**Background**
Builders of small machine tools and handling gantries drive lead screws and belts with stepper motors. On a vertical axis the load drops when power fails. They need a stepper motor with a built-in brake that holds the load whenever the current is off. Our shop builds small electric motors. Its coil winders work with a needle 1.8 mm thick, and final assembly is by hand at benches.

**Goals**
- 200 full steps a turn from the customers' two-phase, current-regulating drivers, set to 6 A a phase.
- Holding torque of at least 4 Nm with both phases on, for hours at a time.
- At least 7 Nm held with no power, with no more than 2 degrees of shaft play as the brake takes the load.
- Brake released by a 24 V supply that may sag by a tenth, using no more than 10 W.
- Rotating inertia of no more than 2,000 g cm².
- Brake wear can be checked with the motor on its machine.

**Constraints**
- 20,000 a year, at a factory cost of no more than 60 euros.
- NEMA 34 mounting: 86 mm square flange, 73 mm pilot, four 6.5 mm holes on a 69.6 mm square.
- Output shaft 14 mm in diameter, 37 mm long from the mounting face, for a key 5 mm wide and 25 mm long.
- No more than 140 mm behind the mounting face. The body stays within the flange's square. Cable fittings may stand up to 12 mm proud on one side, and anything else up to 2 mm.
- No more than 4 kg, as many motors ride on a moving axis.
- Shaft loads: 220 N sideways, 20 mm in front of the mounting face, and 60 N along the shaft either way, without end play.
- Indoor machines, 0 to 40 °C, protected to IP40.

# The design

**What sets the size**

The flange fixes 86 mm across, and I have 140 mm of length for a motor and a brake. The motor must give 4 Nm and the brake 7 Nm, so the brake has the harder job on the less room. It goes at the rear, where it leaves pilot and output shaft alone.

A steel or aluminium sleeve round the stator would make a tidy housing, but it costs radius. The stator's slots end at radius 39 and its flats stand at 43, so the yoke there is 4 mm thick. A 3 mm sleeve would leave 1 mm. I let the laminations be the outer skin and clamp them between two end bells with four M4 screws. Along the axis that gives 17 mm of front bell, 45.5 of stack, 17 of rear bell and 43.5 of brake cover: 123 mm.

**Two hundred steps**

Fifty rotor teeth and two phases give 360 / 50 / 4 = 1.8 degrees. Eight poles carry six teeth each, and alternate poles belong to one phase.

The rotor is a hybrid: toothed steel cores with axial magnets between them. One magnet between two 19 mm cores is simplest, but its face of about 1,240 mm² would have to feed twice the tooth area. I use two magnets and four 9.5 mm cores, poled north, south, south, north. South teeth must stand half a pitch off the north ones. The cost aim decides how: the teeth are stamped a quarter pitch off two index holes, so the same core turned over on the same pins gives the 3.6 degrees. One die serves all four.

A larger rotor would give more torque. Cores and magnets at 49.8 mm have about 1,390 g cm². In a 56 mm bore that becomes 1,390 × (56/50)⁴ = 2,190, over the limit before shaft and brake disc are added. I stay at a 50 mm bore with a 0.1 mm radial gap.

That gap rules the fits. The stack's bore and both 82.5 mm registers are ground in one holding. Each bell has its bearing pocket and spigot turned in one chucking. The rotor teeth are ground after the pack is on its shaft. I estimate that the rotor can still sit 0.07 mm off centre.

**Winding with a 1.8 mm needle**

The openings between poles are 2.6 mm wide, so the needle passes with 0.4 mm a side. Each coil has 52 turns of 0.83 mm wire and leaves a 3.7 mm lane beside its neighbour. With all four coils of a phase in series, this wire would carry 6 / 0.54 = 11 A/mm², too much for hours of holding at 40 °C. Two pairs in parallel carry 3 A each, 5.5 A/mm². A round FR4 board makes these joins, so nobody sorts 16 wire ends by hand. A phase then has 0.20 ohm, and both phases lose 2 × 6² × 0.20 = 14 W cold.

**Shaft and bearings**

The shaft is stainless steel 303, because the cores sit directly on it and a magnetic shaft would lead flux past the magnets. Two 6202 bearings carry it. The 220 N side load acts 23 mm from the front bearing's face, which gives 5.1 Nm and 19 MPa in the 14 mm section.

A wave spring behind the rear bearing, pressed by 2.6 mm at 38 N/mm, pushes the rotor forward with 99 N. A 60 N push inwards does not lift it, and a pull outwards goes into the front bell's floor. So there is no end play within the stated load.

**Seven newton metres with no current**

Springs apply the brake and a coil releases it. If the disc rubbed on one face only, at a mean radius of 29.5 mm, 7 Nm at a poor friction of 0.28 would need 7 / (0.28 × 0.0295) = 850 N, and the magnet would have to lift all of it. A disc that floats between a fixed plate and a sliding armature rubs on both faces and halves that.

Six springs of 1.1 mm wire give 9.8 N/mm × 7.38 mm = 72 N each, 432 N together. The disc is a bakelite friction compound, hot-pressed, with a friction of 0.45. That gives 2 × 432 × 0.0295 × 0.45 = 11.5 Nm. Only its rim rubs, from 55 to 63 mm; the middle is relieved by 0.3 mm.

The disc slides on a square hub, 25.92 mm across in a 26 mm hole. The 2 degrees allowed make a finer toothed drive needless, and a square is cheaper to cut. A boss on the disc reaches into the fixed plate's bore and adds bearing length on the square without adding to the motor's.

The magnet body is mild steel, 78 mm across and 28.5 long, turned from bar, with a ring groove for the coil. The coil has 85 ohm and takes 24² / 85 = 6.8 W. Three posts between fixed plate and body set the armature's stroke at 0.12 mm. They are ground to suit each measured disc and armature, since ordinary tolerances on three lengths would use up such a small gap.

**Castings, mouldings and exits**

Bells and cover are die-cast in aluminium A380. At 20,000 a year the dies cost less per motor than milling three hollow shapes from solid, and aluminium helps with the mass. The castings have 0.75 to 2 degrees of draft on their main walls, and at least 0.3 mm of stock where they are turned. End forms, bobbin and cable clamp are moulded in glass-filled nylon.

The motor leads leave through a rubber grommet trapped between rear bell and stack. The brake cable leaves forwards, flat along the cover, under a clamp 9.3 mm high; that keeps it within the 12 mm allowed. An 11 mm port beside the armature, closed by a rubber cap, lets a feeler gauge reach the gap. Bearings, wave spring, support washer, keys and screws are bought.

**Order of assembly**

End forms go into the stack, the coils are wound in place, and the board is soldered on. Cores and magnets are bonded on a pinned mandrel, pressed onto the shaft up to its collar, ground and varnished, and the bearings follow. Rotor, front bell, grommet, wave spring and rear bell close round the stator with the tie screws. The hub goes on. The brake is built as a unit, released with 24 V so that its disc finds the hub, and bolted to the rear bell. Cover, cable bush, clamp, cap and output key come last.

**Check against the brief**

- 200 steps: met by the tooth count.
- 4 Nm holding: estimated at 4.8 Nm; to be tested.
- Hours of holding at 40 °C: to be tested for winding temperature.
- 7 Nm unpowered: met by calculation for the friction, 11.5 Nm at a friction of 0.45 and 7 Nm down to about 0.28. Not shown for the disc's square hole, which bears on only 3.1 mm of the hub; its strength must be worked out before release.
- Catching a load that is on its way down when power fails: missed, until the friction disc is worked out for it.
- Play under 2 degrees: met, about 1 degree from hub, armature notches and key.
- Release at 24 V less a tenth: to be tested. I estimate that a coil at 100 °C on 21.6 V lifts the armature across 0.26 mm.
- 10 W: met, 6.8 W.
- Inertia: met, about 1,600 of 2,000 g cm² with shaft, hub and disc.
- Wear check: met through the port, which spans 3.5 to 14.5 mm behind the rear bell; the gap lies at 12 mm.
- Mounting and shaft: met; flange 86 mm, pilot 73, holes 6.5 on 69.6, shaft 14 by 37, key 5 by 25. The body is 86 mm square too.
- Length: met, 123 of 140 mm. Fittings: met, about 9 of 12 mm proud on the cable side and 1 of 2 mm at the cap.
- 4 kg: met, 3.2 kg specified and 3.5 kg by my sum of the pieces.
- Shaft loads: met. Tripled for the sharp step, 19 MPa becomes 57, against a fatigue strength of about 240 for 303. The front bearing carries about 320 N of a static 3,750, and the 99 N preload exceeds 60 N.
- IP40: to be tested.
- 60 euros: not costed yet; pieces and bench time have to be added up first. Die casting, the single core die and the square hub serve it.

The weak spots are my own trades. The air gap can close to 0.03 mm on one side. The stack's bore and registers and the rotor's ground teeth still need limits in the model, so that this can be summed. The disc must be renewed when the brake's gap reaches 0.25 mm, almost the hot, low-voltage limit, so wear of only 0.13 mm is usable. The low phase resistance needs a driver that truly regulates current. The brake runs dry, must be kept free of grease, and is for holding, not for stopping a moving axis. But power can also fail while a load is on its way down, so the friction disc must be made fit to catch it: heat, wear and the strength of its square hole have to be worked out and tested for stops from the highest speed with the heaviest load, and a stronger disc may cost inertia and money. The model that follows still has the disc meant for holding only, and the motor can't be released until this is settled.

design.py (build123d, millimetres) builds the pieces and their assembly, and ends with product, the parts list, where each made piece names the folder of its shop programs. Its other words: bodies: what moves as one, the first standing still; joins: how the copies of a body hold; joints: a tree, each at 0 in the pose drawn; after: joints that move first; holds_by: the pair that keeps a setting, or hand, or load; flexible: thin and springy; stops: copies that meet at the end of a range; springs: their two ends; cables: drawn only; order: each copy with the way it comes from, and how far; show: about six seconds of the product at work; along: threaded on before the wire is fixed; in_place: wound, tied or threaded where it sits; yearly: how many are made in a year; spec: the ratings, loads, sizes and flows of such a product; turn: leaves its place by turning; harnesses: wires and cables with their ends, holds and runs, cut to length; tolerances: datums, sizes and fits that matter, by piece. Part 1 of 2:

FILE: design.py
"""NEMA 34 hybrid stepper motor, 4.8 Nm, with a 7 Nm spring-applied brake that 24 V releases."""
from math import cos, radians, sin, tan

from build123d import *


# Frame; pilot and mounting holes to NEMA 34
FRAME, LENGTH = 86, 123
HALF = FRAME / 2
FRONT_L, STACK_L, REAR_L = 17, 45.5, 17
FLANGE_T, FLANGE_R, EDGE_R = 10, 4.5, 0.8
FLANGE_PARTING = FLANGE_T - 1
PILOT_D, PILOT_H, MOUNT_PITCH, MOUNT_D = 73, 1.6, 69.6, 6.5
RECESS_R, LOBE_R = 6, 3.5
LOBE = MOUNT_PITCH / 2 - RECESS_R
BEAD_AT, BEAD_R = 42.5, 1.6
TIE_X, TIE_Y = -24, 38.5
NOTCH_W, NOTCH_DEPTH, NOTCH_R = 9, 5, 2.5
M2_CLEAR, M3_CLEAR, M4_CLEAR = 2.4, 3.4, 4.5
PITCH = {2: 0.4, 3: 0.5, 4: 0.7}
DRAFT, CORE_DRAFT, STOCK = 1, 2, 0.4

# Inside of the bells
REGISTER_D, REGISTER_H = 82.5, 1.5
SPIGOT_D, SPIGOT_H = REGISTER_D - 0.01, REGISTER_H - 0.2  # h6
CAVITY_R, BOSS_R, FLOOR_T = 39.7, 21, 3
RELIEF_D, RELIEF_H, SHAFT_HOLE = 27, 0.6, 15
TIE_THREAD, TIE_DRILL, SCREW_LEAD_IN, BRAKE_BOSS_H, FRONT_BOSS_H = 9.2, 10.4, 4.4, 7.5, 15

# Stator
BORE, AIR_GAP, TEETH, TOOTH_W, TOOTH_H = 50, 0.1, 50, 1.3, 1.2
POLES, POLE_TEETH, POLE_W, SHOE_R, YOKE_R, NEEDLE_GAP = 8, 6, 8, 29, 39, 2.6
POLE_START = 180 / POLES
POLE_L = STACK_L - 2 * REGISTER_H
SLOT_COAT = 0.3  # room for the slots' epoxy insulation
FORM_T, FORM_R, LIP_H, SKIRT_T, SKIRT_L, PEG_AT, PEG_D = 1.2, 1, 7, 1, 4, 27.2, 2
COIL_IN, COIL_OUT, COIL_EYE = SHOE_R, YOKE_R - SLOT_COAT - SKIRT_T, POLE_W + 2 * SLOT_COAT
COIL_BUILD, COIL_WIRE = 5.7, 0.83
TAIL_AT, TAIL_PITCH, TAIL_HOLE = 32.4, 7, 1.1
BOARD_D, BOARD_BORE, BOARD_T = 75, 45, 1.2
PAD_AT, PAD_PITCH, PAD_HOLE = 27, 3, 1.4
STRAP_AT, STRAP_PITCH, STRAP_HOLE = 34, 8, 3

# Rotor: two sets of north core, magnet and south core, on 6202 bearings
CORE_L, CORE_BORE, CORE_HOLE, CORE_HOLE_AT = 9.5, 18, 8, 17
INDEX_AT, INDEX_D = 15.5, 3
MAGNET_D, MAGNET_BORE, MAGNET_T = 44, 18.2, 2
BEARING_BORE, BEARING_D, BEARING_W = 15, 35, 11
COLLAR_D, WASHER_D, WASHER_T = 20, 21, 1.5  # a 6202 abuts on 19.2 or more
WAVE_BORE, WAVE_D, WAVE_T, WAVE_H = 28, 34.5, 0.4, 2
JOURNAL_D, POCKET_D, CORE_SEAT_D = BEARING_BORE + 0.005, BEARING_D + 0.02, CORE_BORE + 0.02  # k5, G6 to slide, p5
LIMITS = {SPIGOT_D: [-0.012, 0.01], JOURNAL_D: [-0.004, 0.004], POCKET_D: [-0.011, 0.005], CORE_SEAT_D: [-0.002, 0.006]}

# Shaft ends; keys to DIN 6885 A: width, length, depth of seat, middle along the axis
SHAFT_D, SHAFT_OUT, SHAFT_END, CHAMFER, CENTRE_DEPTH = 14, 37, 96, 0.5, 3
OUTPUT_KEY = (5, 25, 3, -22)  # on the far side
HUB_KEY = (4, 12, 2.5, 87.5)
KEY_GRIP = 0.02  # seats to P9

# Brake
HUB_AF, HUB_PLAY, HUB_R, HUB_SQUARE_L = 26, 0.08, 3.5, 4.5  # the square clears the armature with the wave spring pressed flat
HUB_D, HUB_L, HUB_BORE, HUB_KEYWAY, SET_SCREW_AT = 20, 14, 12, 7.8, 10
HUB_SEAT_D = HUB_BORE - 0.03
BRAKE_D, BRAKE_BORE, BRAKE_PCD, PLATE_BORE = 78, 21.5, 70, 48
BOLT_START, SPRING_START, POST_START = 15, 45, 75
PLATE_T, DISC_T, ARMATURE_T, STROKE = 3.5, 4, 4.5, 0.12
DISC_D, LINING_BORE, DISC_BOSS_D, DISC_BOSS_H, DISC_LEAD_IN = 63, 55, 44, 2.8, 1.2
POST_D, POST_BORE, POST_L = 6, 3.2, DISC_T + ARMATURE_T + STROKE
POST_THREAD, POST_DRILL, COUNTERSINK = 9.5, 11, 6.9
BODY_L, GROOVE_IN, GROOVE_OUT, GROOVE_DEPTH = 28.5, 20, 31, 23
BACK_D, BACK_L, BOLT_SEAT = 76, 7, 25.5
LEAD_HOLE, LEAD_HOLE_AT, LEAD_BUSH_L = 5, 31.5, 2.5
CHANNEL_W, CHANNEL_AT, CHANNEL_L = 7, 35.5, 14
BOBBIN_L, BOBBIN_T, BOBBIN_IN, BOBBIN_OUT = GROOVE_DEPTH - 1, 1, GROOVE_IN + 0.1, GROOVE_OUT - 0.6
WINDING_IN = BOBBIN_IN + 1.1
SPRING_D, SPRING_WIRE, SPRING_L, SPRING_FREE, SPRING_HOLE = 6, 1.1, 20 + STROKE, 27.5, 6.4

# Cover and cable exits
COVER_WALL, COVER_DRAFT, COVER_STEP = 2.2, 0.75, 6
PORT_D, PORT_AT, CAP_D, CAP_T, CAP_HOLLOW = 11, 9, 14, 1, 7.5
CLAMP_L, CLAMP_W, CLAMP_H, CLAMP_AT = 17, 22, 9.3, 28
CLAMP_PITCH, CLAMP_STEP, CLAMP_SEAT, CLAMP_WALL = 16, 5.5, 4.7, 1.5
CABLE_D, CABLE_H, CABLE_HOLE, CABLE_HOLE_AT, BUSH_NECK = 3.8, 4.7, 6, 2.5, 6
GROMMET_AT, GROMMET_NECK, GROMMET_GRIP, GROMMET_T, GROMMET_HOLE = 8, 10, 2.2, 2.5, 5.2
BUNDLE_D = 5.8  # four leads of 2.4
SQUEEZE = 0.25  # a side, where rubber seats or grips

# Stations along the axis, from the mounting face
X_REAR = FRONT_L + STACK_L
X_COVER = X_REAR + REAR_L
COVER_L = LENGTH - X_COVER
X_MID = FRONT_L + STACK_L / 2
X_BOARD = X_MID + POLE_L / 2 + LIP_H
X_CORES = [X_MID - 2 * CORE_L - MAGNET_T, X_MID - CORE_L, X_MID, X_MID + CORE_L + MAGNET_T]
X_COLLAR = X_CORES[-1] + CORE_L
X_WAVE = X_COVER - FLOOR_T - WAVE_H
X_BEARINGS = [FLOOR_T, X_WAVE - BEARING_W]
X_WASHER = FLOOR_T + BEARING_W
X_HUB = X_COVER + 0.5
X_DISC = X_COVER + PLATE_T
X_BODY = X_DISC + POST_L
X_SPRING = X_BODY - STROKE
X_LEADS = X_REAR + GROMMET_AT
SHAFT_STEPS = [  # diameter, from, to
    (SHAFT_D, -SHAFT_OUT, FLOOR_T),
    (JOURNAL_D, FLOOR_T, X_WASHER + WASHER_T),
    (CORE_SEAT_D, X_WASHER + WASHER_T, X_COLLAR),
    (COLLAR_D, X_COLLAR, X_BEARINGS[1]),
    (JOURNAL_D, X_BEARINGS[1], X_WAVE),
    (HUB_SEAT_D, X_WAVE, SHAFT_END)]

UP = (Align.CENTER, Align.CENTER, Align.MIN)
OUTWARD = (Align.MIN, Align.CENTER)
CUT = Mode.SUBTRACT
FLIP = Rot(180, 0, 0)
QUARTERS = [Rot(0, 0, a) for a in range(0, 360, 90)]
TIES = [turn * Pos(TIE_X, TIE_Y) for turn in QUARTERS]
FREE_LOBES = [turn * Pos(-TIE_X, TIE_Y) for turn in QUARTERS]
BOLTS = PolarLocations(BRAKE_PCD / 2, 3, BOLT_START).locations
POSTS = PolarLocations(BRAKE_PCD / 2, 3, POST_START).locations
SPRINGS = PolarLocations(BRAKE_PCD / 2, 6, SPRING_START).locations
PEGS = PolarLocations(PEG_AT, 4, POLE_START).locations
INDEX_PINS = PolarLocations(INDEX_AT, 2).locations


def lean(height, angle):
    return height * tan(radians(angle))


# Seats on the cover's drafted walls: z points out of the wall
CLAMP_PLACE = Pos(0, HALF - lean(CLAMP_AT, COVER_DRAFT), CLAMP_AT) * Rot(COVER_DRAFT - 90, 0, -90)
PORT_PLACE = Pos(lean(PORT_AT, COVER_DRAFT) - HALF, 0, PORT_AT) * Rot(0, COVER_DRAFT - 90, 0)
CLAMP_SCREWS = [Pos(0, side * CLAMP_PITCH / 2) for side in (-1, 1)]


def at(x, turn=0):
    """A place on the motor's axis: the piece's z points to the rear, its y up."""
    return Pos(x, 0, HALF) * Plane.YZ.location * Rot(0, 0, turn)


def extrude_drafted(amount, angle, mode=Mode.ADD, rounded=0):
    """Extrudes the last sketch along z; its walls lean in by the angle, and its far edges may be rounded."""
    prisms = extrude(amount=amount, mode=Mode.PRIVATE)
    box = prisms.bounding_box()
    base = Plane(box.min if amount > 0 else box.max, z_dir=(0, 0, amount))
    solids = [p.draft(p.faces().filter_by(Plane.XY, reverse=True), base, angle) for p in prisms.solids()]
    if rounded:
        solids = [s.fillet(rounded, s.edges().group_by(Axis(base.origin, base.z_dir))[-1]) for s in solids]
    add(solids, mode=mode)


def outline(inset=0, beads=False):
    """The body's section: a square, recessed round each mounting screw."""
    with BuildSketch() as section:
        with PolarLocations(0, 2, angular_range=180):
            Rectangle(FRAME - 2 * inset, 2 * (LOBE - inset))
        fillet(section.vertices().sort_by_distance((0, 0, 0))[:4], RECESS_R + inset)
        fillet(section.vertices().sort_by_distance((0, 0, 0))[-8:], LOBE_R - inset)
        if beads:
            with PolarLocations(BEAD_AT, 4, 45):
                Circle(BEAD_R)
    return section.sketch


def arch(width, length):
    """A half circle about the origin with straight flanks that run along +x."""
    with BuildSketch() as shape:
        Circle(width / 2)
        Rectangle(length, width, align=OUTWARD)
    return shape.sketch


def ring(outer, inner, height):
    with BuildPart() as tube:
        with BuildSketch():
            Circle(outer / 2)
            Circle(inner / 2, mode=CUT)
        extrude(amount=height)
    return tube.part


def turned(*points):
    """A solid of revolution from its (r, z) corners."""
    with BuildPart() as solid:
        with BuildSketch(Plane.XZ):
            Polygon(*points, align=None)
        revolve(axis=Axis.Z)
    return solid.part


def tapped(size, thread, depth):
    """A blind metric hole along +z, with the drill's point."""
    core = (size - PITCH[size]) / 2
    return turned((0, 0), (size / 2, 0), (size / 2, thread), (core, thread), (core, depth), (0, depth + lean(core, 31)))


def bearing_boss(top):
    """A bell's boss as cast; the bell's outer face is z = 0."""
    return turned((0, 1), (BOSS_R + lean(top, CORE_DRAFT), 1), (BOSS_R, top), (0, top))


def pocket_core(top):
    """The bearing pocket and shaft hole as cast."""
    r, hole, floor = BEARING_D / 2 - 0.3, SHAFT_HOLE / 2 - STOCK, FLOOR_T + STOCK
    with BuildPart() as core:
        add(turned((0, -3), (hole - 0.3, -3), (hole, floor), (r - lean(top - floor, CORE_DRAFT), floor), (r, top), (0, top)))
        fillet(core.edges().filter_by(GeomType.CIRCLE).sort_by(SortBy.RADIUS)[-2], 0.8)
    return core.part


def bell_cuts(length, boss):
    """What the lathe takes from a bell's open side: joint face, spigot, bearing pocket and shaft hole."""
    top, mouth = length + SPIGOT_H, POCKET_D / 2 + CHAMFER
    return turned((0, -3), (SHAFT_HOLE / 2, -3), (SHAFT_HOLE / 2, FLOOR_T - RELIEF_H), (RELIEF_D / 2, FLOOR_T - RELIEF_H),
                  (RELIEF_D / 2, FLOOR_T), (POCKET_D / 2, FLOOR_T), (POCKET_D / 2, boss - CHAMFER), (mouth, boss), (mouth, top),
                  (SPIGOT_D / 2, top), (SPIGOT_D / 2, length), (FRAME, length), (FRAME, top + 1), (0, top + 1))


def front_casting():
    top = FRONT_L + SPIGOT_H + STOCK
    parting = Plane.XY.offset(FLANGE_PARTING)
    with BuildPart() as casting:
        for level, radius in ((FLANGE_T, EDGE_R), (NOTCH_DEPTH, 0)):
            with BuildSketch(parting):
                RectangleRounded(FRAME, FRAME, FLANGE_R)
            extrude_drafted(level - FLANGE_PARTING, DRAFT, rounded=radius)
        with BuildSketch(parting) as notched:
            RectangleRounded(FRAME, FRAME, FLANGE_R)
            with Locations(TIES):
                add(arch(NOTCH_W, NOTCH_W), rotation=90, mode=CUT)
            fillet([v for v in notched.vertices() if max(abs(v.X), abs(v.Y)) > HALF - 1 and min(abs(v.X), abs(v.Y)) < LOBE], NOTCH_R)
        extrude_drafted(-FLANGE_PARTING - STOCK, DRAFT, rounded=EDGE_R + STOCK)
        with BuildSketch():
            Circle(PILOT_D / 2 + STOCK)
        extrude_drafted(-PILOT_H - STOCK, CORE_DRAFT)
        with BuildSketch(parting):
            add(outline(beads=True))
        extrude_drafted(FRONT_L + STOCK - FLANGE_PARTING, DRAFT)
        with BuildSketch(Plane.XY.offset(FRONT_L)):
            Circle(REGISTER_D / 2 + STOCK)
        extrude_drafted(top - FRONT_L, CORE_DRAFT)
        with BuildSketch(Plane.XY.offset(top)):
            Circle(CAVITY_R)
            with Locations(FREE_LOBES):
                Circle(2.8)
        extrude_drafted(FLOOR_T - top, CORE_DRAFT, mode=CUT)
        add(bearing_boss(FRONT_BOSS_H))
        fillet(casting.edges().filter_by_position(Axis.Z, FLOOR_T, FLOOR_T + 0.01).filter_by(GeomType.CIRCLE), 1.5)
        add(pocket_core(FRONT_BOSS_H), mode=CUT)
        with BuildSketch(Plane.XY.offset(-STOCK)):
            with GridLocations(MOUNT_PITCH, MOUNT_PITCH, 2, 2):
                Circle(MOUNT_D / 2 - 0.25)
        extrude_drafted(FLANGE_T + STOCK, CORE_DRAFT, mode=CUT)
        with BuildSketch(Plane.XY.offset(top)):
            with Locations(TIES):
                Circle(M4_CLEAR / 2 - 0.2)
        extrude_drafted(NOTCH_DEPTH - top, CORE_DRAFT, mode=CUT)
    return casting.part


def make_front_bell():
    with BuildPart() as bell:
        add(front_casting())
        add(bell_cuts(FRONT_L, FRONT_BOSS_H), mode=CUT)
        add(turned((0, -3), (FRAME, -3), (FRAME, 0), (PILOT_D / 2, 0), (PILOT_D / 2, -PILOT_H), (0, -PILOT_H)), mode=CUT)
        with GridLocations(MOUNT_PITCH, MOUNT_PITCH, 2, 2):
            Hole(MOUNT_D / 2)
        with Locations(TIES):
            Hole(M4_CLEAR / 2)
    return bell.part


# The rear bell is drawn like the front one, open side up, and is turned over when fitted
REAR_TIES = [Pos(-p.position.X, p.position.Y) for p in TIES]
REAR_BOLTS = [Pos(-p.position.X, p.position.Y) for p in BOLTS]


def rear_casting():
    face, top = REAR_L + STOCK, REAR_L + SPIGOT_H + STOCK
    with BuildPart() as room:
        with BuildSketch(Plane.XY.offset(top)) as mouth:
            Circle(CAVITY_R)
            Rectangle(HALF - GROMMET_GRIP + 0.3, GROMMET_NECK + 8, align=OUTWARD, rotation=90)
            fillet(mouth.vertices(), 1)
        extrude_drafted(FLOOR_T - top, CORE_DRAFT)
        add(bearing_boss(REAR_L), mode=CUT)
        with BuildSketch(Plane.XY.offset(FLOOR_T)):
            with PolarLocations(BRAKE_PCD / 2, 3, 180 - BOLT_START):
                add(arch(9, 8))
        extrude_drafted(BRAKE_BOSS_H - FLOOR_T, 2 * CORE_DRAFT, mode=CUT)
        fillet(room.edges().filter_by(lambda e: e.bounding_box().max.Z < BRAKE_BOSS_H + 0.1), 0.8)
    with BuildPart() as casting:
        with BuildSketch(Plane.XY.offset(face)):
            add(outline())
        extrude_drafted(-face - STOCK, DRAFT, rounded=EDGE_R + STOCK)
        with BuildSketch(Plane.XY.offset(REAR_L)):
            Circle(REGISTER_D / 2 + STOCK)
        extrude_drafted(top - REAR_L, CORE_DRAFT)
        add(room.part, mode=CUT)
        add(pocket_core(REAR_L), mode=CUT)
        with BuildSketch(Plane.XY.offset(face)):
            with Locations(TIES):
                Circle(2.7)
        extrude_drafted(FLOOR_T - face, CORE_DRAFT, mode=CUT)
        with BuildSketch(Plane.XY.offset(face)):
            with Locations(REAR_TIES):
                Circle(1.5)
        extrude_drafted(-face - STOCK, DRAFT, mode=CUT)
        with BuildSketch(Plane.XZ.offset(-HALF)):  # notch for the grommet
            with Locations((0, REAR_L - GROMMET_AT)):
                Circle(GROMMET_NECK / 2)
                Trapezoid(GROMMET_NECK + 2 * lean(10, DRAFT), 10, 90 + DRAFT, align=(Align.CENTER, Align.MIN))
        extrude(amount=6, mode=CUT)
    return casting.part


def make_rear_bell():
    with BuildPart() as bell:
        add(rear_casting())
        add(bell_cuts(REAR_L, REAR_L), mode=CUT)
        split(bisect_by=Plane.XY)
        with Locations([p * Pos(0, 0, REAR_L) * FLIP for p in REAR_TIES]):
            add(tapped(4, TIE_THREAD, TIE_DRILL), mode=CUT)
        with Locations([p * FLIP for p in REAR_TIES]):
            CounterSinkHole(3 / 2, SCREW_LEAD_IN / 2, counter_sink_angle=90)  # M3 for the cover
        with Locations(REAR_BOLTS):
            Hole(4 / 2)  # M4 for the brake
    return bell.part


def slots(inset=0):
    """The eight winding slots."""
    with BuildSketch() as shape:
        Circle(YOKE_R - inset)
        Circle(SHOE_R + inset, mode=CUT)
        with PolarLocations(0, POLES, POLE_START):
            Rectangle(HALF, POLE_W + 2 * inset, align=OUTWARD, mode=CUT)
    return shape.sketch


def needle_gaps(width=NEEDLE_GAP):
    with BuildSketch() as shape:
        with PolarLocations(BORE / 2 - 1, POLES):
            Rectangle(8, width, align=OUTWARD)
    return shape.sketch


def make_stator_stack(stock=0):
    """91 laminations, welded along the four corner recesses; the slots are insulated with epoxy."""
    teeth = [Rot(0, 0, (k - (POLE_TEETH - 1) / 2) * 360 / TEETH) * Pos(BORE / 2 - 1, 0) for k in range(POLE_TEETH)]
    with BuildPart() as stack:  # drawn solid, without the lines between its sheets
        with BuildSketch():
            add(outline(beads=True))
            Circle(BORE / 2 + TOOTH_H, mode=CUT)
            with PolarLocations(0, POLES, POLE_START), Locations(teeth):
                Rectangle(TOOTH_H + 2, TOOTH_W, align=OUTWARD)
            Circle(BORE / 2 - stock, mode=CUT)
            add(slots(), mode=CUT)
            add(needle_gaps(), mode=CUT)
            with Locations(TIES):
                Circle(M4_CLEAR / 2, mode=CUT)
        extrude(amount=STACK_L)
        with Locations((0, 0, 0), (0, 0, STACK_L - REGISTER_H)):
            Cylinder(REGISTER_D / 2 - stock, REGISTER_H, align=UP, mode=CUT)
    return stack.part


def make_end_form():
    """Covers the ends of the poles, flush with the slots' insulation."""
    with BuildPart() as form:
        with BuildSketch():
            Circle(COIL_OUT + SKIRT_T / 2)
            Circle(BORE / 2 + TOOTH_H / 2, mode=CUT)
            add(slots(SLOT_COAT), mode=CUT)
            add(needle_gaps(), mode=CUT)
        extrude(amount=FORM_T)
        flanks = form.edges().group_by(Axis.Z)[-1].filter_by(lambda e: COIL_IN + 1 < (e @ 0.5).length < COIL_OUT)
        fillet(flanks, FORM_R)  # the wire bends round these
        with BuildSketch():  # lips that keep the end turns on the pole
            Circle(YOKE_R + 0.2)
            Circle(COIL_OUT, mode=CUT)
            Circle(COIL_IN)
            Circle(COIL_IN - FORM_T, mode=CUT)
            add(needle_gaps(NEEDLE_GAP + 1), mode=CUT)
        extrude_drafted(LIP_H, DRAFT)
        with BuildSketch():  # skirts that locate it in the slots
            add(slots(SLOT_COAT))
            Circle(COIL_OUT, mode=CUT)
        extrude_drafted(-SKIRT_L, DRAFT)
        with BuildSketch(Plane.XY.offset(FORM_T)):
            with Locations(PEGS):
                Circle(PEG_D / 2)
        extrude_drafted(LIP_H + BOARD_T, 0.5)
    return form.part


def make_stator_coil():
    """52 turns in six layers; both ends rise into the board. Copper fills a third of a slot, and a lane of 3.7 stays for the needle."""
    eye = POLE_L + 2 * FORM_T
    with BuildPart() as coil:
        with BuildSketch(Plane.YZ.offset(COIL_IN)):
            RectangleRounded(COIL_EYE + 2 * COIL_BUILD, eye + 2 * COIL_BUILD, COIL_BUILD + FORM_R)
            RectangleRounded(COIL_EYE, eye, FORM_R, mode=CUT)
        extrude(amount=YOKE_R - COIL_IN)
        Cylinder(COIL_OUT, 2 * eye, rotation=(0, 0, 180), mode=Mode.INTERSECT)
        with Locations((TAIL_AT, 0, eye / 2 + 1)), GridLocations(0, TAIL_PITCH, 1, 2):
            Cylinder(COIL_WIRE / 2, LIP_H, align=UP)
    return coil.part


def make_connection_board():
    with BuildPart() as board:
        with BuildSketch():
            Circle(BOARD_D / 2)
            Circle(BOARD_BORE / 2, mode=CUT)
            with Locations((0, STRAP_AT)), GridLocations(STRAP_PITCH, 0, 2, 1):
                Circle(STRAP_HOLE / 2, mode=CUT)  # for the cable tie that takes a pull on the leads
            with Locations((0, PAD_AT)), GridLocations(PAD_PITCH, 0, 4, 1):
                Circle(PAD_HOLE / 2, mode=CUT)
            with PolarLocations(TAIL_AT, POLES, POLE_START), GridLocations(0, TAIL_PITCH, 1, 2):
                Circle(TAIL_HOLE / 2, mode=CUT)
            with Locations(PEGS):
                Circle(PEG_D / 2 + 0.05, mode=CUT)
        extrude(amount=BOARD_T)
    return board.part


def make_shaft():
    with BuildPart() as shaft:
        for diameter, start, end in SHAFT_STEPS:
            with Locations((0, 0, start)):
                Cylinder(diameter / 2, end - start, align=UP)
        rims = [step.sort_by(SortBy.RADIUS)[-1] for step in shaft.edges().filter_by(GeomType.CIRCLE).group_by(Axis.Z)]
        chamfer([rims[0], rims[-1]], CHAMFER)
        chamfer(rims[1:-1], CHAMFER / 2)
        with Locations(Pos(0, 0, -SHAFT_OUT), Pos(0, 0, SHAFT_END) * FLIP):  # centre holes
            Cone(lean(CENTRE_DEPTH, 30), 0, CENTRE_DEPTH, align=UP, mode=CUT)
        for width, length, depth, middle, diameter in ((*OUTPUT_KEY, SHAFT_D), (*HUB_KEY, HUB_BORE)):
            with BuildSketch(Plane.YZ.offset(diameter / 2 - depth)):
                with Locations((0, middle)):
                    SlotOverall(length, width - KEY_GRIP, rotation=90)
            extrude(amount=width, mode=CUT)
    return shaft.part


def make_rotor_core(stock=0):
    """The teeth stand a quarter pitch off the index holes, so a south core, turned over on the same pins, is half a pitch off."""
    tip = BORE / 2 - AIR_GAP
    with BuildPart() as core:  # 19 interlocked laminations, drawn solid
        with BuildSketch():
            Circle(tip - TOOTH_H)
            with PolarLocations(tip - TOOTH_H, TEETH, 90 / TEETH):
                Rectangle(3 * TOOTH_H, TOOTH_W)
            Circle(tip + stock, mode=Mode.INTERSECT)
            Circle(CORE_BORE / 2 - stock, mode=CUT)
            with PolarLocations(CORE_HOLE_AT, 6, 30):
                Circle(CORE_HOLE / 2, mode=CUT)
            with Locations(INDEX_PINS):
                Circle(INDEX_D / 2, mode=CUT)
        extrude(amount=CORE_L / 2, both=True)
    return core.part


def make_magnet(stock=0):
    with BuildPart() as magnet:
        with Locations((0, 0, -stock)):
            add(ring(MAGNET_D, MAGNET_BORE - 2 * stock, MAGNET_T + 2 * stock))
        with Locations(INDEX_PINS):
            Hole(INDEX_D / 2 + 0.3)
    return magnet.part


def make_hub():
    """The square drives the disc with half a degree of play; the neck runs free in the armature."""
    with BuildPart() as hub:
        Cylinder(HUB_D / 2, HUB_L, align=UP)
        chamfer(hub.edges().sort_by(Axis.Z)[-1], CHAMFER)
        with BuildSketch():
            RectangleRounded(HUB_AF - HUB_PLAY, HUB_AF - HUB_PLAY, HUB_R)
        extrude(amount=HUB_SQUARE_L)
        with BuildSketch():
            Circle(HUB_BORE / 2)
            Rectangle(HUB_KEYWAY, HUB_KEY[0], align=OUTWARD)
        extrude(amount=HUB_L, mode=CUT)
        with Locations(Pos(0, 0, SET_SCREW_AT) * Rot(-90, 0, 0)):
            Cylinder(4 / 2, HUB_D, align=UP, mode=CUT)  # M4
    return hub.part


def make_fixed_plate():
    with BuildPart() as plate:
        add(ring(BRAKE_D, PLATE_BORE, PLATE_T))
        with Locations(BOLTS):
            Hole(M4_CLEAR / 2)
        with Locations([p * FLIP for p in POSTS]):
            CounterSinkHole(M3_CLEAR / 2, COUNTERSINK / 2, counter_sink_angle=90)
    return plate.part


def make_friction_disc(stock=0):
    """Only the rim rubs: 432 N on two faces at radius 29.5 hold 11 Nm at the compound's friction of 0.45, and 7 Nm down to 0.28."""
    mouth = Plane.XY.offset(-DISC_T / 2 - DISC_BOSS_H)
    with BuildPart() as disc:
        Cylinder(DISC_D / 2, DISC_T + 2 * stock)
        with Locations(Pos(), FLIP), Locations((0, 0, DISC_T / 2 - 0.3)):
            Cone(LINING_BORE / 2 - 1, LINING_BORE / 2 + 1, 0.6, align=UP, mode=CUT)
        with Locations(mouth):
            Cone(DISC_BOSS_D / 2, DISC_BOSS_D / 2 + 1, DISC_T, align=UP)
        with BuildSketch(Plane.XY.offset(-DISC_T / 4)):
            RectangleRounded(HUB_AF - 2 * stock, HUB_AF - 2 * stock, HUB_R - 0.5 - stock)
        extrude(amount=DISC_T, both=True, mode=CUT)
        chamfer(disc.faces().sort_by(Axis.Z)[0].inner_wires()[0].edges(), DISC_LEAD_IN + stock)  # finds the hub
    return disc.part


def make_armature():
    with BuildPart() as armature:
        with BuildSketch() as blank:
            Circle(BRAKE_D / 2)
            with Locations(POSTS + BOLTS):
                add(arch(POST_D + 0.2, 10), mode=CUT)
            fillet([v for v in blank.vertices() if Vector(v).length > BRAKE_D / 2 - 1 and abs(v.Y) > 1], 2.5)
            Circle(BRAKE_BORE / 2, mode=CUT)
        extrude(amount=ARMATURE_T)
    return armature.part


def make_guide_post():
    return ring(POST_D, POST_BORE, POST_L)


def make_brake_spring():
    return ring(SPRING_D, SPRING_D - 2 * SPRING_WIRE, SPRING_L)


def make_magnet_body():
    with BuildPart() as body:
        add(ring(BRAKE_D, BRAKE_BORE, BODY_L - BACK_L))
        add(ring(BACK_D, BRAKE_BORE, BODY_L))
        chamfer([body.faces().sort_by(Axis.Z)[end].outer_wire().edge() for end in (0, -1)], CHAMFER / 2)
        add(ring(2 * GROOVE_OUT, 2 * GROOVE_IN, GROOVE_DEPTH), mode=CUT)
        with Locations(SPRINGS):
            Cylinder(SPRING_HOLE / 2, SPRING_L - STROKE, align=UP, mode=CUT)
        with Locations(POSTS):
            add(tapped(3, POST_THREAD, POST_DRILL), mode=CUT)
        with Locations(BOLTS):
            Hole(M4_CLEAR / 2)
        with BuildSketch(Plane.XY.offset(BOLT_SEAT)):
            with Locations(BOLTS):
                add(arch(NOTCH_W, NOTCH_W))
        extrude(amount=BODY_L, mode=CUT)
        with Locations((0, LEAD_HOLE_AT)):
            Hole(LEAD_HOLE / 2)  # it runs down the groove's wall as a pocket for the coil's joints, and on through the back
        for start, floor in ((LEAD_HOLE_AT, GROOVE_DEPTH + LEAD_BUSH_L), (CHANNEL_AT + CHANNEL_W / 2, BODY_L - CHANNEL_L)):
            with BuildSketch(Plane.XY.offset(floor)):  # the leads lie in this channel, over back and rim, while the cover slides on
                with Locations((0, start)):
                    add(arch(CHANNEL_W, 10), rotation=90)
            extrude(amount=BODY_L, mode=CUT)
    return body.part


def make_brake_coil():
    """85 ohms: 0.28 A and 6.8 W at 24 V. It lifts the armature across 0.4 cold, and across 0.26 at 100 C and 21.6 V."""
    return ring(2 * BOBBIN_OUT, 2 * WINDING_IN, BOBBIN_L - 2 * BOBBIN_T)


def make_bobbin():
    top = BOBBIN_L - BOBBIN_T
    with BuildPart() as bobbin:
        add(turned((BOBBIN_IN + lean(BOBBIN_L, 0.5), 0), (BOBBIN_OUT, 0), (BOBBIN_OUT, BOBBIN_T - 0.15), (WINDING_IN, BOBBIN_T),
                   (WINDING_IN, top), (BOBBIN_OUT, top + 0.15), (BOBBIN_OUT, BOBBIN_L), (BOBBIN_IN, BOBBIN_L)))
        with BuildSketch():  # slot that leads the start of the wire out past the layers
            Polygon((-WINDING_IN, -0.6), (-WINDING_IN, 0.6), (-GROOVE_OUT, 1), (-GROOVE_OUT, -1), align=None)
        extrude(amount=BOBBIN_T, mode=CUT)
    return bobbin.part


def make_potting():
    level, bobbin = 0.3, GROOVE_DEPTH - BOBBIN_L
    with BuildPart() as potting:
        with BuildSketch(Plane.XY.offset(level)):
            Circle(GROOVE_OUT)
            with Locations((0, LEAD_HOLE_AT)):
                Circle(LEAD_HOLE / 2)
            Circle(GROOVE_IN, mode=CUT)
        extrude(amount=GROOVE_DEPTH - level)
        with Locations((0, 0, bobbin)):
            Cylinder(BOBBIN_OUT, BOBBIN_L, align=UP, mode=CUT)
        with Locations((0, LEAD_HOLE_AT, GROOVE_DEPTH / 3)):
            Box(LEAD_HOLE - 1.6, LEAD_HOLE + 1, BOBBIN_L, align=UP, mode=CUT)  # where the sleeved joints lie
    return potting.part


def make_lead_bush():
    """Closes round the sleeved leads: it keeps them off the steel and dams the potting."""
    return ring(LEAD_HOLE, 2.5, LEAD_BUSH_L)


def cover_casting():
    seat = COVER_L - COVER_STEP
    mouth, ledge = Plane.XY.offset(-STOCK), Plane.XY.offset(seat - FLOOR_T)
    with BuildPart() as casting:
        with BuildSketch(mouth) as end:
            with PolarLocations(0, 2, angular_range=180):
                RectangleRounded(FRAME, 2 * LOBE, LOBE_R)
            with Locations(TIES), Locations((NOTCH_W / 2, -NOTCH_W / 2)):
                Rectangle(12, 12, align=(Align.MAX, Align.MIN), mode=CUT)
            x, y = TIE_X + NOTCH_W / 2, TIE_Y - NOTCH_W / 2
            for corner, radius in (((x, HALF), NOTCH_R), ((x, y), NOTCH_W / 2), ((-LOBE, y), NOTCH_R), ((-LOBE, LOBE), NOTCH_R)):
                fillet([end.vertices().sort_by_distance((turn * Pos(*corner)).position)[0] for turn in QUARTERS], radius)
        extrude_drafted(COVER_L + STOCK, COVER_DRAFT)
        fillet(casting.edges().group_by(Axis.Z)[-1], 1.5)
        with BuildSketch(mouth):
            add(outline())
        extrude_drafted(seat + STOCK, COVER_DRAFT)
        with BuildSketch(mouth):
            add(outline(COVER_WALL))
            with Locations((0, HALF - COVER_WALL + 0.8)), GridLocations(CLAMP_PITCH, 0, 2, 1):
                Circle(2.3, mode=CUT)  # ribs under the clamp screws
        extrude_drafted(seat + STOCK - FLOOR_T, COVER_DRAFT, mode=CUT)
        with BuildSketch(ledge):  # room for the end of the brake
            Circle(BACK_D / 2 + 0.9)
        extrude_drafted(COVER_STEP + FLOOR_T - COVER_WALL, CORE_DRAFT, mode=CUT, rounded=0.8)
        with BuildSketch(ledge):  # and for its screw heads and leads
            with Locations(BOLTS):
                Circle(NOTCH_W / 2 + 0.3)
            RectangleRounded(CHANNEL_W + 1, HALF - COVER_WALL - 0.5, 1.8, align=(Align.CENTER, Align.MIN))
        extrude_drafted(COVER_STEP + FLOOR_T - COVER_WALL, CORE_DRAFT, mode=CUT, rounded=0.8)
        with BuildSketch(ledge):  # coring
            with Locations(FREE_LOBES), Locations((1.8, 1.5)):
                RectangleRounded(14, 15, 1.8, align=(Align.MAX, Align.MAX))
        extrude_drafted(COVER_STEP + FLOOR_T - COVER_WALL - 1, CORE_DRAFT, mode=CUT, rounded=0.8)
    return casting.part


def make_cover():
    with BuildPart() as cover:
        add(cover_casting())
        split(bisect_by=Plane.XY)
        with Locations(TIES):
            Hole(M3_CLEAR / 2)
        with Locations(PORT_PLACE):
            Hole(PORT_D / 2, 6)
        with Locations(CLAMP_PLACE):
            with Locations((CABLE_HOLE_AT, 0)):
                Hole(CABLE_HOLE / 2, 6)
            with Locations(CLAMP_SCREWS):
                Hole(2 / 2, 6)  # M2
    return cover.part


def make_side_cap():
    """A rubber plug in the port through which the brake's gap is gauged."""
    neck, bead, end = PORT_D / 2 + SQUEEZE, PORT_D / 2 + 0.7, -COVER_WALL - 1.2
    with BuildPart() as cap:
        add(turned((0, 0), (CAP_HOLLOW / 2, 0), (CAP_HOLLOW / 2, end), (PORT_D / 2 - 0.1, end), (bead, -COVER_WALL - 0.4), (bead, -COVER_WALL - 0.2),
                   (neck, -COVER_WALL), (neck, 0), (CAP_D / 2, 0), (CAP_D / 2, CAP_T), (0, CAP_T)))
        fillet(cap.edges().group_by(Axis.Z)[-1], 0.5)
    return cap.part


def make_cover_grommet():
    # Under the cable clamp
    bore, neck, flange, wall, lip = 2, CABLE_HOLE / 2, 4, 2, 1
    with BuildPart() as grommet:
        add(turned((bore, 0), (neck, 0), (neck, wall / 2), (flange, wall / 2), (flange - 0.4, wall / 2 + lip), (bore, wall / 2 + lip)))
        mirror(about=Plane.XY)
    return grommet.part


def make_cable_clamp():
    with BuildPart() as clamp:
        with BuildSketch():
            Rectangle(CLAMP_L, CLAMP_W)
        extrude_drafted(CLAMP_H, DRAFT)
        with BuildSketch(Plane.YZ):
            with Locations((0, CLAMP_H)):
                Trapezoid(CLAMP_W + 7, CLAMP_H, 58, align=(Align.CENTER, Align.MAX))
        extrude(amount=CLAMP_L, both=True, mode=Mode.INTERSECT)
        fillet(clamp.edges().filter_by_position(Axis.Z, 1, CLAMP_H + 1), 0.4)
        with BuildSketch(Plane.XY.offset(CLAMP_STEP)):
            with PolarLocations(CLAMP_PITCH / 2, 2, 90):
                add(arch(5.2, 5))
        extrude_drafted(CLAMP_H, -DRAFT, mode=CUT)
        with Locations((0, 0, CLAMP_SEAT)), Locations(CLAMP_SCREWS):
            Cylinder(2.15, CLAMP_H, align=UP, mode=CUT)
        with BuildSketch():  # room for the leads
            RectangleRounded(CLAMP_L - 2 * CLAMP_WALL, 8.4, 0.6)
            with Locations(CLAMP_SCREWS):
                Circle(M2_CLEAR / 2 + 0.1)
        extrude_drafted(CLAMP_H - CLAMP_WALL, DRAFT, mode=CUT)
        with BuildSketch():  # coring
            with GridLocations(11, 14.6, 2, 2):
                RectangleRounded(3, 3.8, 0.6)
        extrude_drafted(CLAMP_STEP + 0.8, DRAFT, mode=CUT)
        with BuildSketch(Plane.YZ):  # the jaw is lower than the bush, and squeezes it onto the cable
            with Locations((0, CABLE_H - 2 * SQUEEZE)):
                Circle(BUSH_NECK / 2)
                Trapezoid(BUSH_NECK + 2 * lean(CABLE_H, DRAFT), CABLE_H, 90 - DRAFT, align=(Align.CENTER, Align.MAX))
        extrude(amount=-CLAMP_L, mode=CUT)
    return clamp.part


def make_cable_bush():
    """Its z runs along the cable from the clamp's front face; its x points down to the cover."""
    with BuildPart() as bush:
        with BuildSketch():
            Circle(CABLE_H)
        extrude(amount=-2)
        fillet(bush.edges().sort_by(Axis.Z)[0], 1.4)
        with BuildSketch():
            add(arch(BUSH_NECK, CABLE_H))
        extrude(amount=CLAMP_WALL + 0.1)
        with BuildSketch(Plane.XY.offset(CLAMP_WALL + 0.1)):  # collar behind the clamp's wall
            with Locations((CABLE_H, 0)):
                RectangleRounded(CABLE_H + BUSH_NECK / 2, 7.8, 0.5, align=(Align.MAX, Align.CENTER))
        extrude(amount=1.4)
        Hole(CABLE_D / 2 - SQUEEZE)
    return bush.part


def make_grommet():
    """Its x points to the stator, which shuts the notch."""
    with BuildPart() as grommet:
        with BuildSketch() as flange:
            add(arch(GROMMET_NECK + 4, GROMMET_AT + 1))
            fillet(flange.vertices().group_by(Axis.X)[-1], 3.5)
        extrude(amount=GROMMET_T)
        fillet(grommet.edges().group_by(Axis.Z)[-1], 1)
        with BuildSketch():
            add(arch(GROMMET_NECK + 2 * SQUEEZE, GROMMET_AT + SQUEEZE))
        extrude(amount=-GROMMET_GRIP)
        with BuildSketch(Plane.XY.offset(-GROMMET_GRIP)):  # inner flange
            add(arch(GROMMET_NECK + 2.4, GROMMET_AT + SQUEEZE))
        extrude(amount=-1.3)
        Hole(GROMMET_HOLE / 2)
    return grommet.part


def make_key(width, length):
    with BuildPart() as key:
        with BuildSketch(Plane.YZ):
            SlotOverall(length, width, rotation=90)
        extrude(amount=width)
    return key.part


def make_bearing_ring(inner):
    # 6202-2Z/C3, greased for life; balls and shields are drawn with the outer ring
    with BuildPart() as race:
        add(ring(21.4, BEARING_BORE, BEARING_W) if inner else ring(BEARING_D, 21.8, BEARING_W))
        chamfer(race.edges().filter_by(GeomType.CIRCLE).group_by(SortBy.RADIUS)[0 if inner else -1], 0.3)
        with Locations((0, 0, BEARING_W / 2)):
            Torus(13, 3.02 if inner else 3, mode=CUT if inner else Mode.ADD)
    return race.part


def make_support_washer():
    """DIN 988."""
    return ring(WASHER_D, BEARING_BORE + 0.1, WASHER_T)


def make_wave_spring():
    # Three waves, pressed by 2.6 mm to 100 N; drawn only 0.2 higher than its room
    rise = (WAVE_H + 0.2 - WAVE_T) / 2
    rims = [Spline([(r * cos(radians(a)), r * sin(radians(a)), rise * (1 + cos(radians(3 * a))) - 0.1) for a in range(0, 360, 15)], periodic=True)
            for r in (WAVE_BORE / 2, WAVE_D / 2)]
    with BuildPart() as spring:
        add(Solid.extrude(Face.make_surface_from_curves(*[rim.edge() for rim in rims]), (0, 0, WAVE_T)))
    return spring.part


def make_pan_screw(size, length):
    """ISO 7045."""
    head, height = {2: (4, 1.6), 3: (5.6, 2.4), 4: (8, 3.1)}[size]
    with BuildPart() as screw:
        Cylinder(head / 2, height, align=UP)
        fillet(screw.edges().sort_by(Axis.Z)[-1], 0.55 * height)
        with BuildSketch(Plane.XY.offset(height)):
            with PolarLocations(0, 2, angular_range=180):
                Rectangle(size, size / 4)
        extrude(amount=-0.6 * height, mode=CUT)
        with Locations(FLIP):
            Cylinder(size / 2, length, align=UP)
    return screw.part


def make_post_screw():
    """ISO 10642 M3 x 20."""
    return turned((0, 0), (0, -20), (1.5, -20), (1.5, -1.86), (3.36, 0))


def make_set_screw():
    """ISO 4026 M4 x 4."""
    with BuildPart() as screw:
        add(turned((0, 0), (0, -4), (1.5, -4), (2, -3.5), (2, 0)))
        with BuildSketch():
            RegularPolygon(1, 6, major_radius=False)
        extrude(amount=-1.5, mode=CUT)
    return screw.part

if __name__ == "__main__":
    end_form, coil, core, magnet = make_end_form(), make_stator_coil(), make_rotor_core(), make_magnet()
    inner_ring, outer_ring = make_bearing_ring(True), make_bearing_ring(False)
    post, spring, post_screw = make_guide_post(), make_brake_spring(), make_post_screw()
    tie_screw, brake_screw = make_pan_screw(4, 65), make_pan_screw(4, 45)
    cover_screw, clamp_screw = make_pan_screw(3, 45), make_pan_screw(2, 8)
    assembly = Compound(children=[
        at(0) * make_front_bell(),  # Front bell-1
        at(FRONT_L) * make_stator_stack(),  # Stator stack-1
        at(X_COVER) * Rot(0, 180, 0) * make_rear_bell(),  # Rear bell-1
        *[at(NOTCH_DEPTH) * p * FLIP * tie_screw for p in TIES],  # Tie screw
        at(X_MID - POLE_L / 2) * FLIP * end_form,  # End form-1
        at(X_MID + POLE_L / 2) * end_form,  # End form-2
        *[at(X_MID, POLE_START + k * 360 / POLES) * coil for k in range(POLES)],  # Stator coil
        at(X_BOARD) * make_connection_board(),  # Connection board-1
        Pos(X_LEADS, 0, FRAME) * Rot(0, 0, 180) * make_grommet(),  # Grommet-1
        at(0) * make_shaft(),  # Shaft-1
        *[at(x + CORE_L / 2) * Rot(180 * south, 0, 0) * core for x, south in zip(X_CORES, (0, 1, 1, 0))],  # Rotor core
        *[at(x + CORE_L) * magnet for x in X_CORES[::2]],  # Magnet
        at(X_WASHER) * make_support_washer(),  # Support washer-1
        *[at(x) * inner_ring for x in X_BEARINGS],  # Bearing inner ring
        *[at(x) * outer_ring for x in X_BEARINGS],  # Bearing outer ring
        at(X_WAVE) * make_wave_spring(),  # Wave spring-1
        at(OUTPUT_KEY[3]) * Pos(SHAFT_D / 2 - OUTPUT_KEY[2], 0) * make_key(*OUTPUT_KEY[:2]),  # Output key-1
        at(HUB_KEY[3]) * Pos(HUB_BORE / 2 - HUB_KEY[2], 0) * make_key(*HUB_KEY[:2]),  # Hub key-1
        at(X_HUB) * make_hub(),  # Hub-1
        at(X_HUB + SET_SCREW_AT) * Pos(0, HUB_SEAT_D / 2 + 4) * Rot(-90, 0, 0) * make_set_screw(),  # Set screw-1
        at(X_COVER) * make_fixed_plate(),  # Fixed plate-1
        at(X_DISC + DISC_T / 2) * make_friction_disc(),  # Friction disc-1
        at(X_DISC + DISC_T) * make_armature(),  # Armature-1
        *[at(X_DISC) * p * post for p in POSTS],  # Guide post
        *[at(X_COVER + 0.09) * p * FLIP * post_screw for p in POSTS],  # Post screw
        *[at(X_SPRING) * p * spring for p in SPRINGS],  # Brake spring
        at(X_BODY) * make_magnet_body(),  # Magnet body-1
        at(X_BODY + GROOVE_DEPTH - BOBBIN_L, -90) * make_bobbin(),  # Bobbin-1
        at(X_BODY + GROOVE_DEPTH - BOBBIN_L + BOBBIN_T) * make_brake_coil(),  # Brake coil-1
        at(X_BODY + GROOVE_DEPTH) * Pos(0, LEAD_HOLE_AT) * make_lead_bush(),  # Lead bush-1
        at(X_BODY) * make_potting(),  # Potting-1
        *[at(X_BODY + BOLT_SEAT) * p * brake_screw for p in BOLTS],  # Brake screw
        at(X_COVER) * make_cover(),  # Cover-1
        *[at(LENGTH - COVER_STEP) * p * cover_screw for p in TIES],  # Cover screw
        at(X_COVER) * PORT_PLACE * make_side_cap(),  # Side cap-1
        at(X_COVER) * CLAMP_PLACE * Pos(CABLE_HOLE_AT, 0, -COVER_WALL / 2) * make_cover_grommet(),  # Cover grommet-1
        at(X_COVER) * CLAMP_PLACE * make_cable_clamp(),  # Cable clamp-1
        at(X_COVER) * CLAMP_PLACE * Pos(-CLAMP_L / 2, 0, CABLE_H) * Rot(0, 90, 0) * make_cable_bush(),  # Cable bush-1
        *[at(X_COVER) * CLAMP_PLACE * p * Pos(0, 0, CLAMP_SEAT) * clamp_screw for p in CLAMP_SCREWS],  # Clamp screw
    ])


def copies(name, count):
    return [f"{name}-{k + 1}" for k in range(count)]


def long_screw(size, length):
    """An extra-long pan head screw to DIN 7985."""
    return {"bought": f"pan head screw DIN 7985 M{size} x {length}", "material": "bolt steel 23MnB4", "finish": "zinc steel",
            "threads": [{"male": True, "d": size, "pitch": PITCH[size], "from": [0, 0, 0], "to": [0, 0, -length]}]}


def put(names, way, travel):
    return {"put": names, "from": way, "travel": travel}


FRONT, REAR, ABOVE, NEAR, FAR = [-1, 0, 0], [1, 0, 0], [0, 0, 1], [0, -1, 0], [0, 1, 0]
X_BUSH, Z_CABLE, Z_ENDS = X_COVER + CLAMP_AT - CLAMP_L / 2, FRAME + CABLE_H - SQUEEZE, 142
LEADS = [  # net, colour, x and y of its end from the grommet, free length
    ("A+", "black", 3.5, 2, 54.3), ("B+", "red", -0.7, -1.5, 54.2), ("B-", "blue", 5.5, -2, 54.5), ("A-", "green", 9, 1, 54.9)]
X_BACK, X_EXIT = X_BODY + BODY_L, X_COVER + CLAMP_AT + CABLE_HOLE_AT
BRAKE_LEAD_WAY = [[x, 0, HALF + r] for x, r in ((X_BACK - 4, LEAD_HOLE_AT), (X_BACK - 1, CHANNEL_AT - 1), (X_BACK - 5, CHANNEL_AT + 2),
                                                (X_EXIT, HALF - COVER_WALL), (X_EXIT, HALF + 1))]
LOCKED = [("Tie screw", 4, "Rear bell-1"), ("Brake screw", 3, "Rear bell-1"), ("Cover screw", 4, "Rear bell-1"),
          ("Post screw", 3, "Magnet body-1"), ("Clamp screw", 2, "Cover-1"), ("Set screw", 1, "Hub-1")]

product = {
    "name": "NEMA 34 stepper motor with power-off brake",
    "yearly": 20000,
    "pieces": {
        "Front bell": {"folder": "front_bell", "material": "aluminium A380", "finish": "black paint"},
        "Rear bell": {"folder": "rear_bell", "material": "aluminium A380", "finish": "black paint"},
        "Cover": {"folder": "cover", "material": "aluminium A380", "finish": "black paint"},
        "Stator stack": {"folder": "stator_stack", "material": "electrical steel M400-50A", "finish": "black paint"},
        "End form": {"folder": "end_form", "material": "PA6-GF30", "finish": "white plastic"},
        "Stator coil": {"folder": "stator_coil", "material": "copper winding", "finish": "copper"},
        "Connection board": {"folder": "connection_board", "material": "FR4", "finish": "green plastic"},
        "Grommet": {"folder": "grommet", "material": "rubber NBR", "finish": "black rubber"},
        "Shaft": {"folder": "shaft", "material": "stainless steel 303", "finish": "stainless steel"},
        "Rotor core": {"folder": "rotor_core", "material": "electrical steel M400-50A", "finish": "steel"},
        "Magnet": {"folder": "magnet", "material": "magnet NdFeB", "finish": "nickel"},  # grade N38SH, south faces inward
        "Hub": {"folder": "hub", "material": "steel C45", "finish": "blackened steel"},
        "Fixed plate": {"folder": "fixed_plate", "material": "mild steel S235", "finish": "blackened steel"},
        "Friction disc": {"folder": "friction_disc", "material": "bakelite", "finish": "#4a3a2c plastic"},
        "Armature": {"folder": "armature", "material": "mild steel S235", "finish": "blackened steel"},
        "Guide post": {"folder": "guide_post", "material": "free-cutting steel 11SMnPb30", "finish": "blackened steel"},
        "Brake spring": {"folder": "brake_spring", "material": "spring steel", "finish": "steel"},
        "Magnet body": {"folder": "magnet_body", "material": "mild steel S235", "finish": "zinc steel"},
        "Bobbin": {"folder": "bobbin", "material": "PA6-GF30", "finish": "white plastic"},
        "Brake coil": {"folder": "brake_coil", "material": "copper winding", "finish": "copper"},
        "Potting": {"folder": "potting", "material": "cast epoxy", "finish": "blue plastic"},
        "Side cap": {"folder": "side_cap", "material": "rubber NBR", "finish": "black rubber"},
        "Cable clamp": {"folder": "cable_clamp", "material": "PA6-GF30", "finish": "black plastic"},
        "Cable bush": {"folder": "cable_bush", "material": "rubber NBR", "finish": "black rubber"},
        "Bearing inner ring": {"bought": "ball bearing 6202-2Z/C3", "material": "bearing steel 100Cr6", "finish": "steel"},
        "Bearing outer ring": {"bought": "ball bearing 6202-2Z/C3", "material": "bearing steel 100Cr6", "finish": "steel"},
        "Support washer": {"bought": "support washer DIN 988 S 15 x 21 x 1.5", "material": "spring steel", "finish": "steel"},
        "Wave spring": {"bought": "bearing preload wave spring 28 x 34.5 x 0.4, free height 4.6, 38 N/mm", "material": "spring steel",
                        "finish": "blackened steel", "flexible": True},
        "Lead bush": {"bought": "rubber cable sleeve 2.5 x 5 x 2.5", "material": "rubber EPDM", "finish": "black rubber"},
        "Cover grommet": {"bought": "rubber grommet, bore 4, for a 6 mm hole in a 2 mm wall", "material": "rubber EPDM", "finish": "black rubber"},
        "Output key": {"bought": "parallel key DIN 6885 A 5 x 5 x 25", "material": "steel C45", "finish": "steel"},
        "Hub key": {"bought": "parallel key DIN 6885 A 4 x 4 x 12", "material": "steel C45", "finish": "steel"},
        "Tie screw": long_screw(4, 65),
        "Brake screw": {"bought": "ISO7045 M4x45"},
        "Cover screw": long_screw(3, 45),
        "Clamp screw": {"bought": "ISO7045 M2x8", "finish": "blackened steel"},
        "Post screw": {"bought": "ISO10642 M3x20"},
        "Set screw": {"bought": "ISO4026 M4x4"},
    },
    "bodies": {
        "frame": ["Stator stack-1"],
        "rotor": ["Shaft-1", *copies("Rotor core", 4), *copies("Magnet", 2), *copies("Bearing inner ring", 2),
                  "Support washer-1", "Output key-1", "Hub key-1", "Hub-1", "Set screw-1"],
        "armature": ["Armature-1"],
        "disc": ["Friction disc-1"],
    },
    "joins": [
        *[[c, "Shaft-1", "press"] for c in (*copies("Rotor core", 4), *copies("Bearing inner ring", 2), "Output key-1", "Hub key-1")],
        *[[f"Magnet-{k // 2 + 1}", f"Rotor core-{k + 1}", "glue"] for k in range(4)],
        ["Rotor core-2", "Rotor core-3", "glue"],
        *[[c, "Connection board-1", "solder"] for c in copies("Stator coil", POLES)],
        ["Connection board-1", "End form-2", "glue"],  # epoxy on the lips and over the four pegs
        *[[c, form, "glue"] for c in (*copies("Stator coil", POLES), "Stator stack-1") for form in copies("End form", 2)],  # varnish
        *[["Potting-1", c, "glue"] for c in ("Magnet body-1", "Bobbin-1", "Brake coil-1", "Lead bush-1")],  # cast round them
        *[[c, thread, "glue"] for name, count, thread in LOCKED for c in copies(name, count)],  # thread locker that a driver undoes
        *[[c, "Cover-1", "snap"] for c in ("Side cap-1", "Cover grommet-1")],
    ],
    "joints": [
        {"name": "release", "type": "slide", "on": "frame", "moves": "armature", "at": [X_SPRING, 0, HALF], "axis": REAR, "range": [0, STROKE]},
        {"name": "turn", "type": "hinge", "on": "frame", "moves": "rotor", "at": [X_MID, 0, HALF], "axis": REAR,
         "after": {"release": STROKE}, "holds_by": ["Friction disc-1", "Fixed plate-1"]},  # once released, the phase current holds it
        {"name": "float", "type": "slide", "on": "rotor", "moves": "disc", "at": [X_DISC, 0, HALF], "axis": REAR, "range": [0, STROKE],
         "after": {"release": STROKE}},
    ],
    "stops": [
        {"joint": "release", "at": 0, "between": ["Armature-1", "Friction disc-1"]},
        {"joint": "release", "at": STROKE, "between": ["Armature-1", "Magnet body-1"]},
        {"joint": "float", "at": 0, "between": ["Friction disc-1", "Fixed plate-1"]},
        {"joint": "float", "at": STROKE, "between": ["Friction disc-1", "Armature-1"]},
    ],
    "springs": [{"copy": name, "from": ["armature", list((at(X_SPRING) * p).position)], "to": ["frame", list((at(X_SPRING + SPRING_L) * p).position)]}
                for name, p in zip(copies("Brake spring", 6), SPRINGS)],
    "harnesses": [
        {"name": "Motor leads", "after": "Connection board-1",
         "ends": {"pads": {"board": "Connection board-1", "ref": "J1", "out": [0.6, 0, 0.8]},
                  **{colour: {"by": "open", "at": [X_LEADS + dx, y, Z_ENDS], "out": [-0.1, 0, -1]} for _, colour, dx, y, _ in LEADS}},
         "holds": {"tie": {"tie": "Connection board-1", "at": [X_BOARD + BOARD_T + BUNDLE_D / 2, 0, HALF + STRAP_AT], "along": ABOVE},
                   "grommet": {"by": "Grommet-1", "at": [X_LEADS, 0, FRAME + 2], "along": ABOVE, "after": "Grommet-1"}},
         "runs": [["pads", 6.2, "tie", 11, "grommet"], *[["grommet", length, colour] for _, colour, _, _, length in LEADS]],
         "wires": [[net, f"pads.{k + 1}", f"{colour}.1", f"AWG18 {colour}", 6] for k, (net, colour, *_) in enumerate(LEADS)]},
        {"name": "Brake cable", "after": "Lead bush-1",
         "ends": {"coil": {"on": "Brake coil-1", "by": "solder", "at": [X_BODY + GROOVE_DEPTH / 2, 0, HALF + LEAD_HOLE_AT], "out": REAR, "row": FAR,
                           "pitch": 1.6, "after": "Brake coil-1"},
                  "jacket": {"by": "strip", "at": [X_BUSH + 9.5, 0, Z_CABLE], "along": FRONT},
                  "supply": {"by": "open", "at": [X_BUSH - 15, 0, Z_ENDS], "out": [0, 0, -1]}},
         "holds": {"bush": {"by": "Cable bush-1", "at": [X_BUSH + 0.5, 0, Z_CABLE], "along": FRONT, "after": "Cable bush-1"}},
         "runs": [{"via": ["coil", 40, *BRAKE_LEAD_WAY, "jacket"], "cover": "sleeve"},
                  ["jacket", 9, "bush", 61.5, [X_BUSH - 11.5, 0, 100], [X_BUSH - 15, 0, 115], "supply"]],
         "wires": [["+24V", "coil.1", "jacket.1", "AWG26 red", 0.28], ["0V", "coil.2", "jacket.2", "AWG26 black", 0.28]],
         "cables": [{"kind": "2x0.14 cable", "d": CABLE_D, "from": "jacket", "to": "supply",
                     "cores": [["+24V", "1", "1", "red", 0.28], ["0V", "2", "2", "black", 0.28]]}]},
    ],
